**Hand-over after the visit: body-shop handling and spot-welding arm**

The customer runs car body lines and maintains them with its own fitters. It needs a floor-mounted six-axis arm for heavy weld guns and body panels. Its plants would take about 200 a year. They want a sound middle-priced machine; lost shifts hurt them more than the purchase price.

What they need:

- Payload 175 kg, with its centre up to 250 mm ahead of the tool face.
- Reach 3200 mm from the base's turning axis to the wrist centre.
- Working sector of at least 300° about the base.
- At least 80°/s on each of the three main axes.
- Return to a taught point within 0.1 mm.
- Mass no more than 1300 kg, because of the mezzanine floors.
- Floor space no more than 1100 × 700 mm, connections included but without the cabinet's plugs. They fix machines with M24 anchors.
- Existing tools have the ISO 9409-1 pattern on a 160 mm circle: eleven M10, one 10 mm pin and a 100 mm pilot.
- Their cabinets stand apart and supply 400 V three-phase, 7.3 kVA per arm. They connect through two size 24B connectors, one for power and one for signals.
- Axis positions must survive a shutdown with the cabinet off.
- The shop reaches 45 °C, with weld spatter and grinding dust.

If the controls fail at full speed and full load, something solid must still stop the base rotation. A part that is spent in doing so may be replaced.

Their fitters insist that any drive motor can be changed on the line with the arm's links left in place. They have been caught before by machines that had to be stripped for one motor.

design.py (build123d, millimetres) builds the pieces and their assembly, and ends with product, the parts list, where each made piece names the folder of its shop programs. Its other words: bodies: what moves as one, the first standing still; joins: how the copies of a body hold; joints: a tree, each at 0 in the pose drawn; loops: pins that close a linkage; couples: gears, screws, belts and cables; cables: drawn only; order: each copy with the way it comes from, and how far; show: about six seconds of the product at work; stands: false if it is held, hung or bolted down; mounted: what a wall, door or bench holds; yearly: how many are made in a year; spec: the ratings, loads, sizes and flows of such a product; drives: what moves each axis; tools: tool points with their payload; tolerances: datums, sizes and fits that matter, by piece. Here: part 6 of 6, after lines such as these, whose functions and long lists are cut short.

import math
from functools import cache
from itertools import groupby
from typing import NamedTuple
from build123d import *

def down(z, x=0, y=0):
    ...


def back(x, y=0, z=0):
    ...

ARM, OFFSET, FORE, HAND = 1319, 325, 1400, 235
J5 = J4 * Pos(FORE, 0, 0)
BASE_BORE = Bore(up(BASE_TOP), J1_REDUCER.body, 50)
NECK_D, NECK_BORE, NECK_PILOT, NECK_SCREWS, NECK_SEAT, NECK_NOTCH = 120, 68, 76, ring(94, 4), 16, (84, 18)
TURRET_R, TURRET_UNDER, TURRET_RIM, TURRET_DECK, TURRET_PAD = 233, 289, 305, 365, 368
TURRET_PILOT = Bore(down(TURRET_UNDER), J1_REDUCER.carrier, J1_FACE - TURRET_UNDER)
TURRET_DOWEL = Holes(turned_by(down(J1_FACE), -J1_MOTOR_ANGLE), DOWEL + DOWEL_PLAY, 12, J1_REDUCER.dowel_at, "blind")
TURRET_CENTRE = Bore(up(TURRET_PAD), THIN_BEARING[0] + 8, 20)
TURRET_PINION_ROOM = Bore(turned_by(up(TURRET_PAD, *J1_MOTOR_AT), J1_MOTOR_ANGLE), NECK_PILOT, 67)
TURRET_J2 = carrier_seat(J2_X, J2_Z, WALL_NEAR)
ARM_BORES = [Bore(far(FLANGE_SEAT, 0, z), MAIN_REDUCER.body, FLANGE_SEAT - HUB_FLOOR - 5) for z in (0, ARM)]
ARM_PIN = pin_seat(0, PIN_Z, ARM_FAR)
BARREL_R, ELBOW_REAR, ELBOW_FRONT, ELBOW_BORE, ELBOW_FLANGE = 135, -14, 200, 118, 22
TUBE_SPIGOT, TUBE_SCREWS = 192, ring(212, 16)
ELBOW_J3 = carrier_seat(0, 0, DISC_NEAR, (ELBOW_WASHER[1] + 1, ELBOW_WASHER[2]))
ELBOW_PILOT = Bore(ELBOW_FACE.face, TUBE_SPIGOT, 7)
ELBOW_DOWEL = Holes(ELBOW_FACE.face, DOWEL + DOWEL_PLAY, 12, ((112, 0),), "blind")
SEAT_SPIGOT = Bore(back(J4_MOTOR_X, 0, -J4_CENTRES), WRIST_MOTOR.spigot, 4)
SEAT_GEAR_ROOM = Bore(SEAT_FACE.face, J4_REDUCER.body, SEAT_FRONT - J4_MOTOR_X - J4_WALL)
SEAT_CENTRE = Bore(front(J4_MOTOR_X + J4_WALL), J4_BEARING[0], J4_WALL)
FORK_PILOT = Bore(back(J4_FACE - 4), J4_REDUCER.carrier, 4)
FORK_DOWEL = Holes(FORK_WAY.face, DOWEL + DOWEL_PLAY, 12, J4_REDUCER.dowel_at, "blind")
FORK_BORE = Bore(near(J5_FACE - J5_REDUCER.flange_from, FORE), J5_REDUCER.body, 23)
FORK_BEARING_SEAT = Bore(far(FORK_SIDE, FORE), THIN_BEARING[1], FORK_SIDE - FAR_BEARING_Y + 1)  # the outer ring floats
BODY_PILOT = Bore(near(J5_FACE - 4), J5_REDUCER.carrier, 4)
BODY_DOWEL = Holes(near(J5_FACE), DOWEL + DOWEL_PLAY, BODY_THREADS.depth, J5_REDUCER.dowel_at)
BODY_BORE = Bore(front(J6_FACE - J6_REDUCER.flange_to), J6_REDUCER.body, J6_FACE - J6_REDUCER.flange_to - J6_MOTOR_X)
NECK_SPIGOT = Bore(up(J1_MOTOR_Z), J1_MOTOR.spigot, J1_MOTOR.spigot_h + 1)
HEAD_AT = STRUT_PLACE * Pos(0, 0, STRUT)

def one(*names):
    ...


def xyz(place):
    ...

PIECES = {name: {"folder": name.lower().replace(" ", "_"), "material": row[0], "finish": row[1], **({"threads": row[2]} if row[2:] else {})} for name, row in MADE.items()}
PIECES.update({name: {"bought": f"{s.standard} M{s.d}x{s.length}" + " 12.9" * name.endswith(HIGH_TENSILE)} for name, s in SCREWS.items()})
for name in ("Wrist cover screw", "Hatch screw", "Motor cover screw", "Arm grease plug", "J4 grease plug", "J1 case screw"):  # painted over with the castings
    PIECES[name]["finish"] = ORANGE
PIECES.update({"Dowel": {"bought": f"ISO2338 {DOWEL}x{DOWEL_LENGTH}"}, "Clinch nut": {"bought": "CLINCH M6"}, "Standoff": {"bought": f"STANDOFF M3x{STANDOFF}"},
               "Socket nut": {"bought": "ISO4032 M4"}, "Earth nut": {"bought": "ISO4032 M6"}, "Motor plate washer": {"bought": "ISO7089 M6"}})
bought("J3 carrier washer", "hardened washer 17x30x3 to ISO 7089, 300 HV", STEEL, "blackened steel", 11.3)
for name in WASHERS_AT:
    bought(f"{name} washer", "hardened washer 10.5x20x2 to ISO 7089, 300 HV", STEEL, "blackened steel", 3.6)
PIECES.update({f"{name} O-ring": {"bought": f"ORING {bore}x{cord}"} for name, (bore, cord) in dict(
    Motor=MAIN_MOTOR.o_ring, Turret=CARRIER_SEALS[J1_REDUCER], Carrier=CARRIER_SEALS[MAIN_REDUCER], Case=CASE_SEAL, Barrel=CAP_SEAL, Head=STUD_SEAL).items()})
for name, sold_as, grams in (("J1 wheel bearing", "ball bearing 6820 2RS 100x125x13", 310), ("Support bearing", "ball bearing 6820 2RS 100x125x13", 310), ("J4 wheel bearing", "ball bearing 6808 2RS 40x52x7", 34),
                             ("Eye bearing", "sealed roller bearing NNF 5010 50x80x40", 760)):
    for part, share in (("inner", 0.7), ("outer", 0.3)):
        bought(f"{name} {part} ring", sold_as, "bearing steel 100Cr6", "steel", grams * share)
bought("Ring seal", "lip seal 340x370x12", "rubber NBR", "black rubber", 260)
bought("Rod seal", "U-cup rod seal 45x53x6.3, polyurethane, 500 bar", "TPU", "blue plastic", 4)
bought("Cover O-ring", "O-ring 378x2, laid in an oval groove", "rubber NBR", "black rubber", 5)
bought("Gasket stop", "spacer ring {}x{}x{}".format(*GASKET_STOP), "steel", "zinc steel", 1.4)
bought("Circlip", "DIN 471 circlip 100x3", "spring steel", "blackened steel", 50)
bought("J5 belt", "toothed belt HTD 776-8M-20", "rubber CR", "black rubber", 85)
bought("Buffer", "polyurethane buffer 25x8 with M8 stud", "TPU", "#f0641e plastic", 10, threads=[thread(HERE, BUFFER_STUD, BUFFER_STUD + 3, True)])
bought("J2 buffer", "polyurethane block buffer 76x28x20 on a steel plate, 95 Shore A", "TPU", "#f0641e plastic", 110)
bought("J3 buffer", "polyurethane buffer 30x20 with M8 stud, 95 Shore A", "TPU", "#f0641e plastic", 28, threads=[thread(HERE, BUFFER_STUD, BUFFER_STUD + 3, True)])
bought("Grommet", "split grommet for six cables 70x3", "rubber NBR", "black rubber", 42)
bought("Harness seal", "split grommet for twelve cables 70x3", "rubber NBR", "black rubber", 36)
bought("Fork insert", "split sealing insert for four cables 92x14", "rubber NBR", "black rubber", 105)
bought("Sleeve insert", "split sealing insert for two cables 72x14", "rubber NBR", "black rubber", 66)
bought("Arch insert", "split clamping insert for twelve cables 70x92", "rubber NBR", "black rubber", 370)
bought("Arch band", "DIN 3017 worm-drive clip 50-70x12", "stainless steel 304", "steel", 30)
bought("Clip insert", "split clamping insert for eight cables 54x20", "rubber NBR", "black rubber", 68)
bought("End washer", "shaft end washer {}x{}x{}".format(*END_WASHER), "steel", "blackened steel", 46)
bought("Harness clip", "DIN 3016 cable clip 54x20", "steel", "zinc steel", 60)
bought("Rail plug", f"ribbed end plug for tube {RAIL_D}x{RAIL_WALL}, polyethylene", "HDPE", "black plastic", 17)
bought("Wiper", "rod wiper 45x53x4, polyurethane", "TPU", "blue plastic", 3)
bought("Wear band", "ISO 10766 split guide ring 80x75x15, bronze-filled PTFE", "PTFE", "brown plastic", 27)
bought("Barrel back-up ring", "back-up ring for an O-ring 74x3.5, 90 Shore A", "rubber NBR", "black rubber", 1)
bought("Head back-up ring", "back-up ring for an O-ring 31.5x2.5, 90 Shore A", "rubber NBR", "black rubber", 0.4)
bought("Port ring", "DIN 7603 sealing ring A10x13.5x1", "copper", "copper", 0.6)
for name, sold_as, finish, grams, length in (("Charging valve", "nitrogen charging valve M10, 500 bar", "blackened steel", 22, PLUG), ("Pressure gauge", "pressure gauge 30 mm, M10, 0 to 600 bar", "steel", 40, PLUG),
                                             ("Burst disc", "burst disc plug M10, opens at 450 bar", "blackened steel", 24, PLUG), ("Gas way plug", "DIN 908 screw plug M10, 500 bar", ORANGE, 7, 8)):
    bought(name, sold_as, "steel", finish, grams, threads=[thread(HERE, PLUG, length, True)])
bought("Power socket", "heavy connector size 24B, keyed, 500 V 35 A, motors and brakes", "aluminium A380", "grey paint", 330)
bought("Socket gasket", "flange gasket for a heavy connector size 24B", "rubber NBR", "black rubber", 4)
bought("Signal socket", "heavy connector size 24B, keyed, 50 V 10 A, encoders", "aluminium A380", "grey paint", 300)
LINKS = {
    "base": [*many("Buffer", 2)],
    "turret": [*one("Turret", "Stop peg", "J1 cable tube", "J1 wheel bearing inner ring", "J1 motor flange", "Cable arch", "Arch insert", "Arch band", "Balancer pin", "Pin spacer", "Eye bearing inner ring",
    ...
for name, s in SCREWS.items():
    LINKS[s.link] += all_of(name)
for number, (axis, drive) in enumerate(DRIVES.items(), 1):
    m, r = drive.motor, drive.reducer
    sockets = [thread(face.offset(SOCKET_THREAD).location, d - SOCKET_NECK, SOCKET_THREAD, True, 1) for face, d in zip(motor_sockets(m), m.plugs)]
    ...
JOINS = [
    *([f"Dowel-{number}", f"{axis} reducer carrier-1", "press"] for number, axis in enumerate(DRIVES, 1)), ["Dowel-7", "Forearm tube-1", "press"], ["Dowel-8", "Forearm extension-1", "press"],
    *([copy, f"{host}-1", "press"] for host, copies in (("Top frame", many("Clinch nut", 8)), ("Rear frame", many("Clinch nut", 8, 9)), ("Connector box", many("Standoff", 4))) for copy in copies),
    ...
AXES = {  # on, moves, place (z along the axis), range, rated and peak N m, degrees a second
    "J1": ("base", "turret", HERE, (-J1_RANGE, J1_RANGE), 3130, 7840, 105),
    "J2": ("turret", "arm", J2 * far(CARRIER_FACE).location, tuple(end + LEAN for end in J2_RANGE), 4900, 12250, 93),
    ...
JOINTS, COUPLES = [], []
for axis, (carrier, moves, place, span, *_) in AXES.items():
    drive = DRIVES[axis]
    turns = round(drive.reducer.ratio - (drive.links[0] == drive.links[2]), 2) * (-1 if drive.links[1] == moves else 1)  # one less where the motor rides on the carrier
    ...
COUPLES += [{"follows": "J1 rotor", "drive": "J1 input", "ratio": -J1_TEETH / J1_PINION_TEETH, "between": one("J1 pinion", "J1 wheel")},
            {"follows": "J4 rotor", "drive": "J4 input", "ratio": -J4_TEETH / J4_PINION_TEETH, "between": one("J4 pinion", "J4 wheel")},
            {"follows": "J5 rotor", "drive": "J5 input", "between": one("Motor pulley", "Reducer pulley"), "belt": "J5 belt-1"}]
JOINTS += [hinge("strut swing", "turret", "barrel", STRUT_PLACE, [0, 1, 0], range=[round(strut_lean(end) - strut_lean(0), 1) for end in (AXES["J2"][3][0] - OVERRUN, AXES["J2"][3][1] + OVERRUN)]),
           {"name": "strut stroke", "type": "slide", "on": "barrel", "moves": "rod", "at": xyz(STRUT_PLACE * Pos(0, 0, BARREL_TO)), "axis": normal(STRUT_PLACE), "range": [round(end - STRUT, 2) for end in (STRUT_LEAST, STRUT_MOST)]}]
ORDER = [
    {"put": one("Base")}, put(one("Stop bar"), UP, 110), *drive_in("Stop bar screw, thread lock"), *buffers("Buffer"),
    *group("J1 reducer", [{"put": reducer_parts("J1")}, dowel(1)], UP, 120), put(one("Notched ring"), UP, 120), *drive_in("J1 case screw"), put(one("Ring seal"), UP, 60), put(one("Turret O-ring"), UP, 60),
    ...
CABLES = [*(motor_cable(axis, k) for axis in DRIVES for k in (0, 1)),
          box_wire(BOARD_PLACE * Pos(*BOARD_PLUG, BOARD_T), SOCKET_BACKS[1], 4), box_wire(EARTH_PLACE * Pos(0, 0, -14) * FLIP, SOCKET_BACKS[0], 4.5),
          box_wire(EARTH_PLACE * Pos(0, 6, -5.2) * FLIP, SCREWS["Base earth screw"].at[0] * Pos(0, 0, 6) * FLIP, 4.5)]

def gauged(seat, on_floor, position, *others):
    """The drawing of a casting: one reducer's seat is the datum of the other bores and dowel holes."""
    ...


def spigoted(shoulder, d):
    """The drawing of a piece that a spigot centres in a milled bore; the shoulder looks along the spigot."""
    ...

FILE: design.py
# Each motor's register at J2 and J3 is bored in one set-up with its reducer's pilot; the lengths of the links are calibrated on the finished robot.
TOLERANCES = {
    "Base": gauged(BASE_BORE._replace(depth=20), False, 0.1),
    "Turret": gauged(TURRET_PILOT, True, 0.1, TURRET_DOWEL, TURRET_CENTRE._replace(depth=10), TURRET_PINION_ROOM._replace(depth=10), TURRET_J2["pilot"], TURRET_J2["spigot"], TURRET_J2["dowel"]),
    "Lower arm": gauged(ARM_BORES[0], False, 0.2, ARM_BORES[1], ARM_PIN["bore"]),
    "Elbow housing": gauged(ELBOW_J3["pilot"], True, 0.08, ELBOW_J3["spigot"], ELBOW_J3["dowel"], ELBOW_PILOT, ELBOW_DOWEL),
    "J1 motor flange": gauged(NECK_SPIGOT, False, 0.05),
    "J4 seat": gauged(SEAT_GEAR_ROOM._replace(depth=10), False, 0.05, SEAT_CENTRE, SEAT_SPIGOT),
    "Wrist fork": gauged(FORK_PILOT, True, 0.1, FORK_DOWEL, FORK_BORE, FORK_BEARING_SEAT),
    "Tilting body": gauged(BODY_PILOT, True, 0.05, BODY_DOWEL, BODY_BORE),
    "J1 cable tube": spigoted(down(TURRET_PAD), TURRET_CENTRE.d),
    "Forearm tube": spigoted(back(ELBOW_FRONT), TUBE_SPIGOT),
}
TOLERANCES["J1 motor flange"]["features"] += spigoted(down(TURRET_PAD), NECK_PILOT)["features"]

product = {
    "name": "Six-axis industrial robot arm, 175 kg, 3200 mm reach",
    "yearly": 200,
    "pieces": PIECES,
    "bodies": LINKS,
    "joins": JOINS,
    "joints": JOINTS,
    "couples": COUPLES,
    "loops": [{"between": ["rod", "arm"], "at": xyz(HEAD_AT), "axis": [0, 1, 0]}],
    "drives": [{"joint": axis, "by": one(f"{axis} motor stator", f"{axis} motor rotor"), "rated": rated, "peak": peak, "speed": speed, "brake": True} for axis, (*_, rated, peak, speed) in AXES.items()],
    "tools": [{"on": "Tool flange-1", "at": xyz(J5 * Pos(HAND, 0, 0)), "payload_kg": 175}],
    "cables": CABLES,
    "order": ORDER,
    "show": [
        {"move": {"J1": -50, "J2": 62, "J3": -18, "J5": 65}, "seconds": 1.4},
        {"move": {"J2": 30, "J3": -20, "J5": 40, "J6": 90}, "seconds": 0.8},
        {"move": {"J1": 125, "J4": 90, "J6": -120}, "seconds": 1.8},
        {"move": {"J2": 70, "J3": -35, "J4": 0, "J5": 74}, "seconds": 1},
        {"move": {"J1": 0, "J2": 0, "J3": 0, "J5": 0, "J6": 0}, "seconds": 1.4},
    ],
    "spec": {"grams": 1150000,
             "volts": 400, "watts": 7300,  # the supply's rating, 7.3 kVA; the six motors never give their full power at once
             "loads": [{"in": "Barrel-1", "bar": 320}], "mates": [["Tool flange-1", "PCD 160"]]},
    "tolerances": TOLERANCES,
    "stands": False,
    "mounted": ["Base-1"],
}
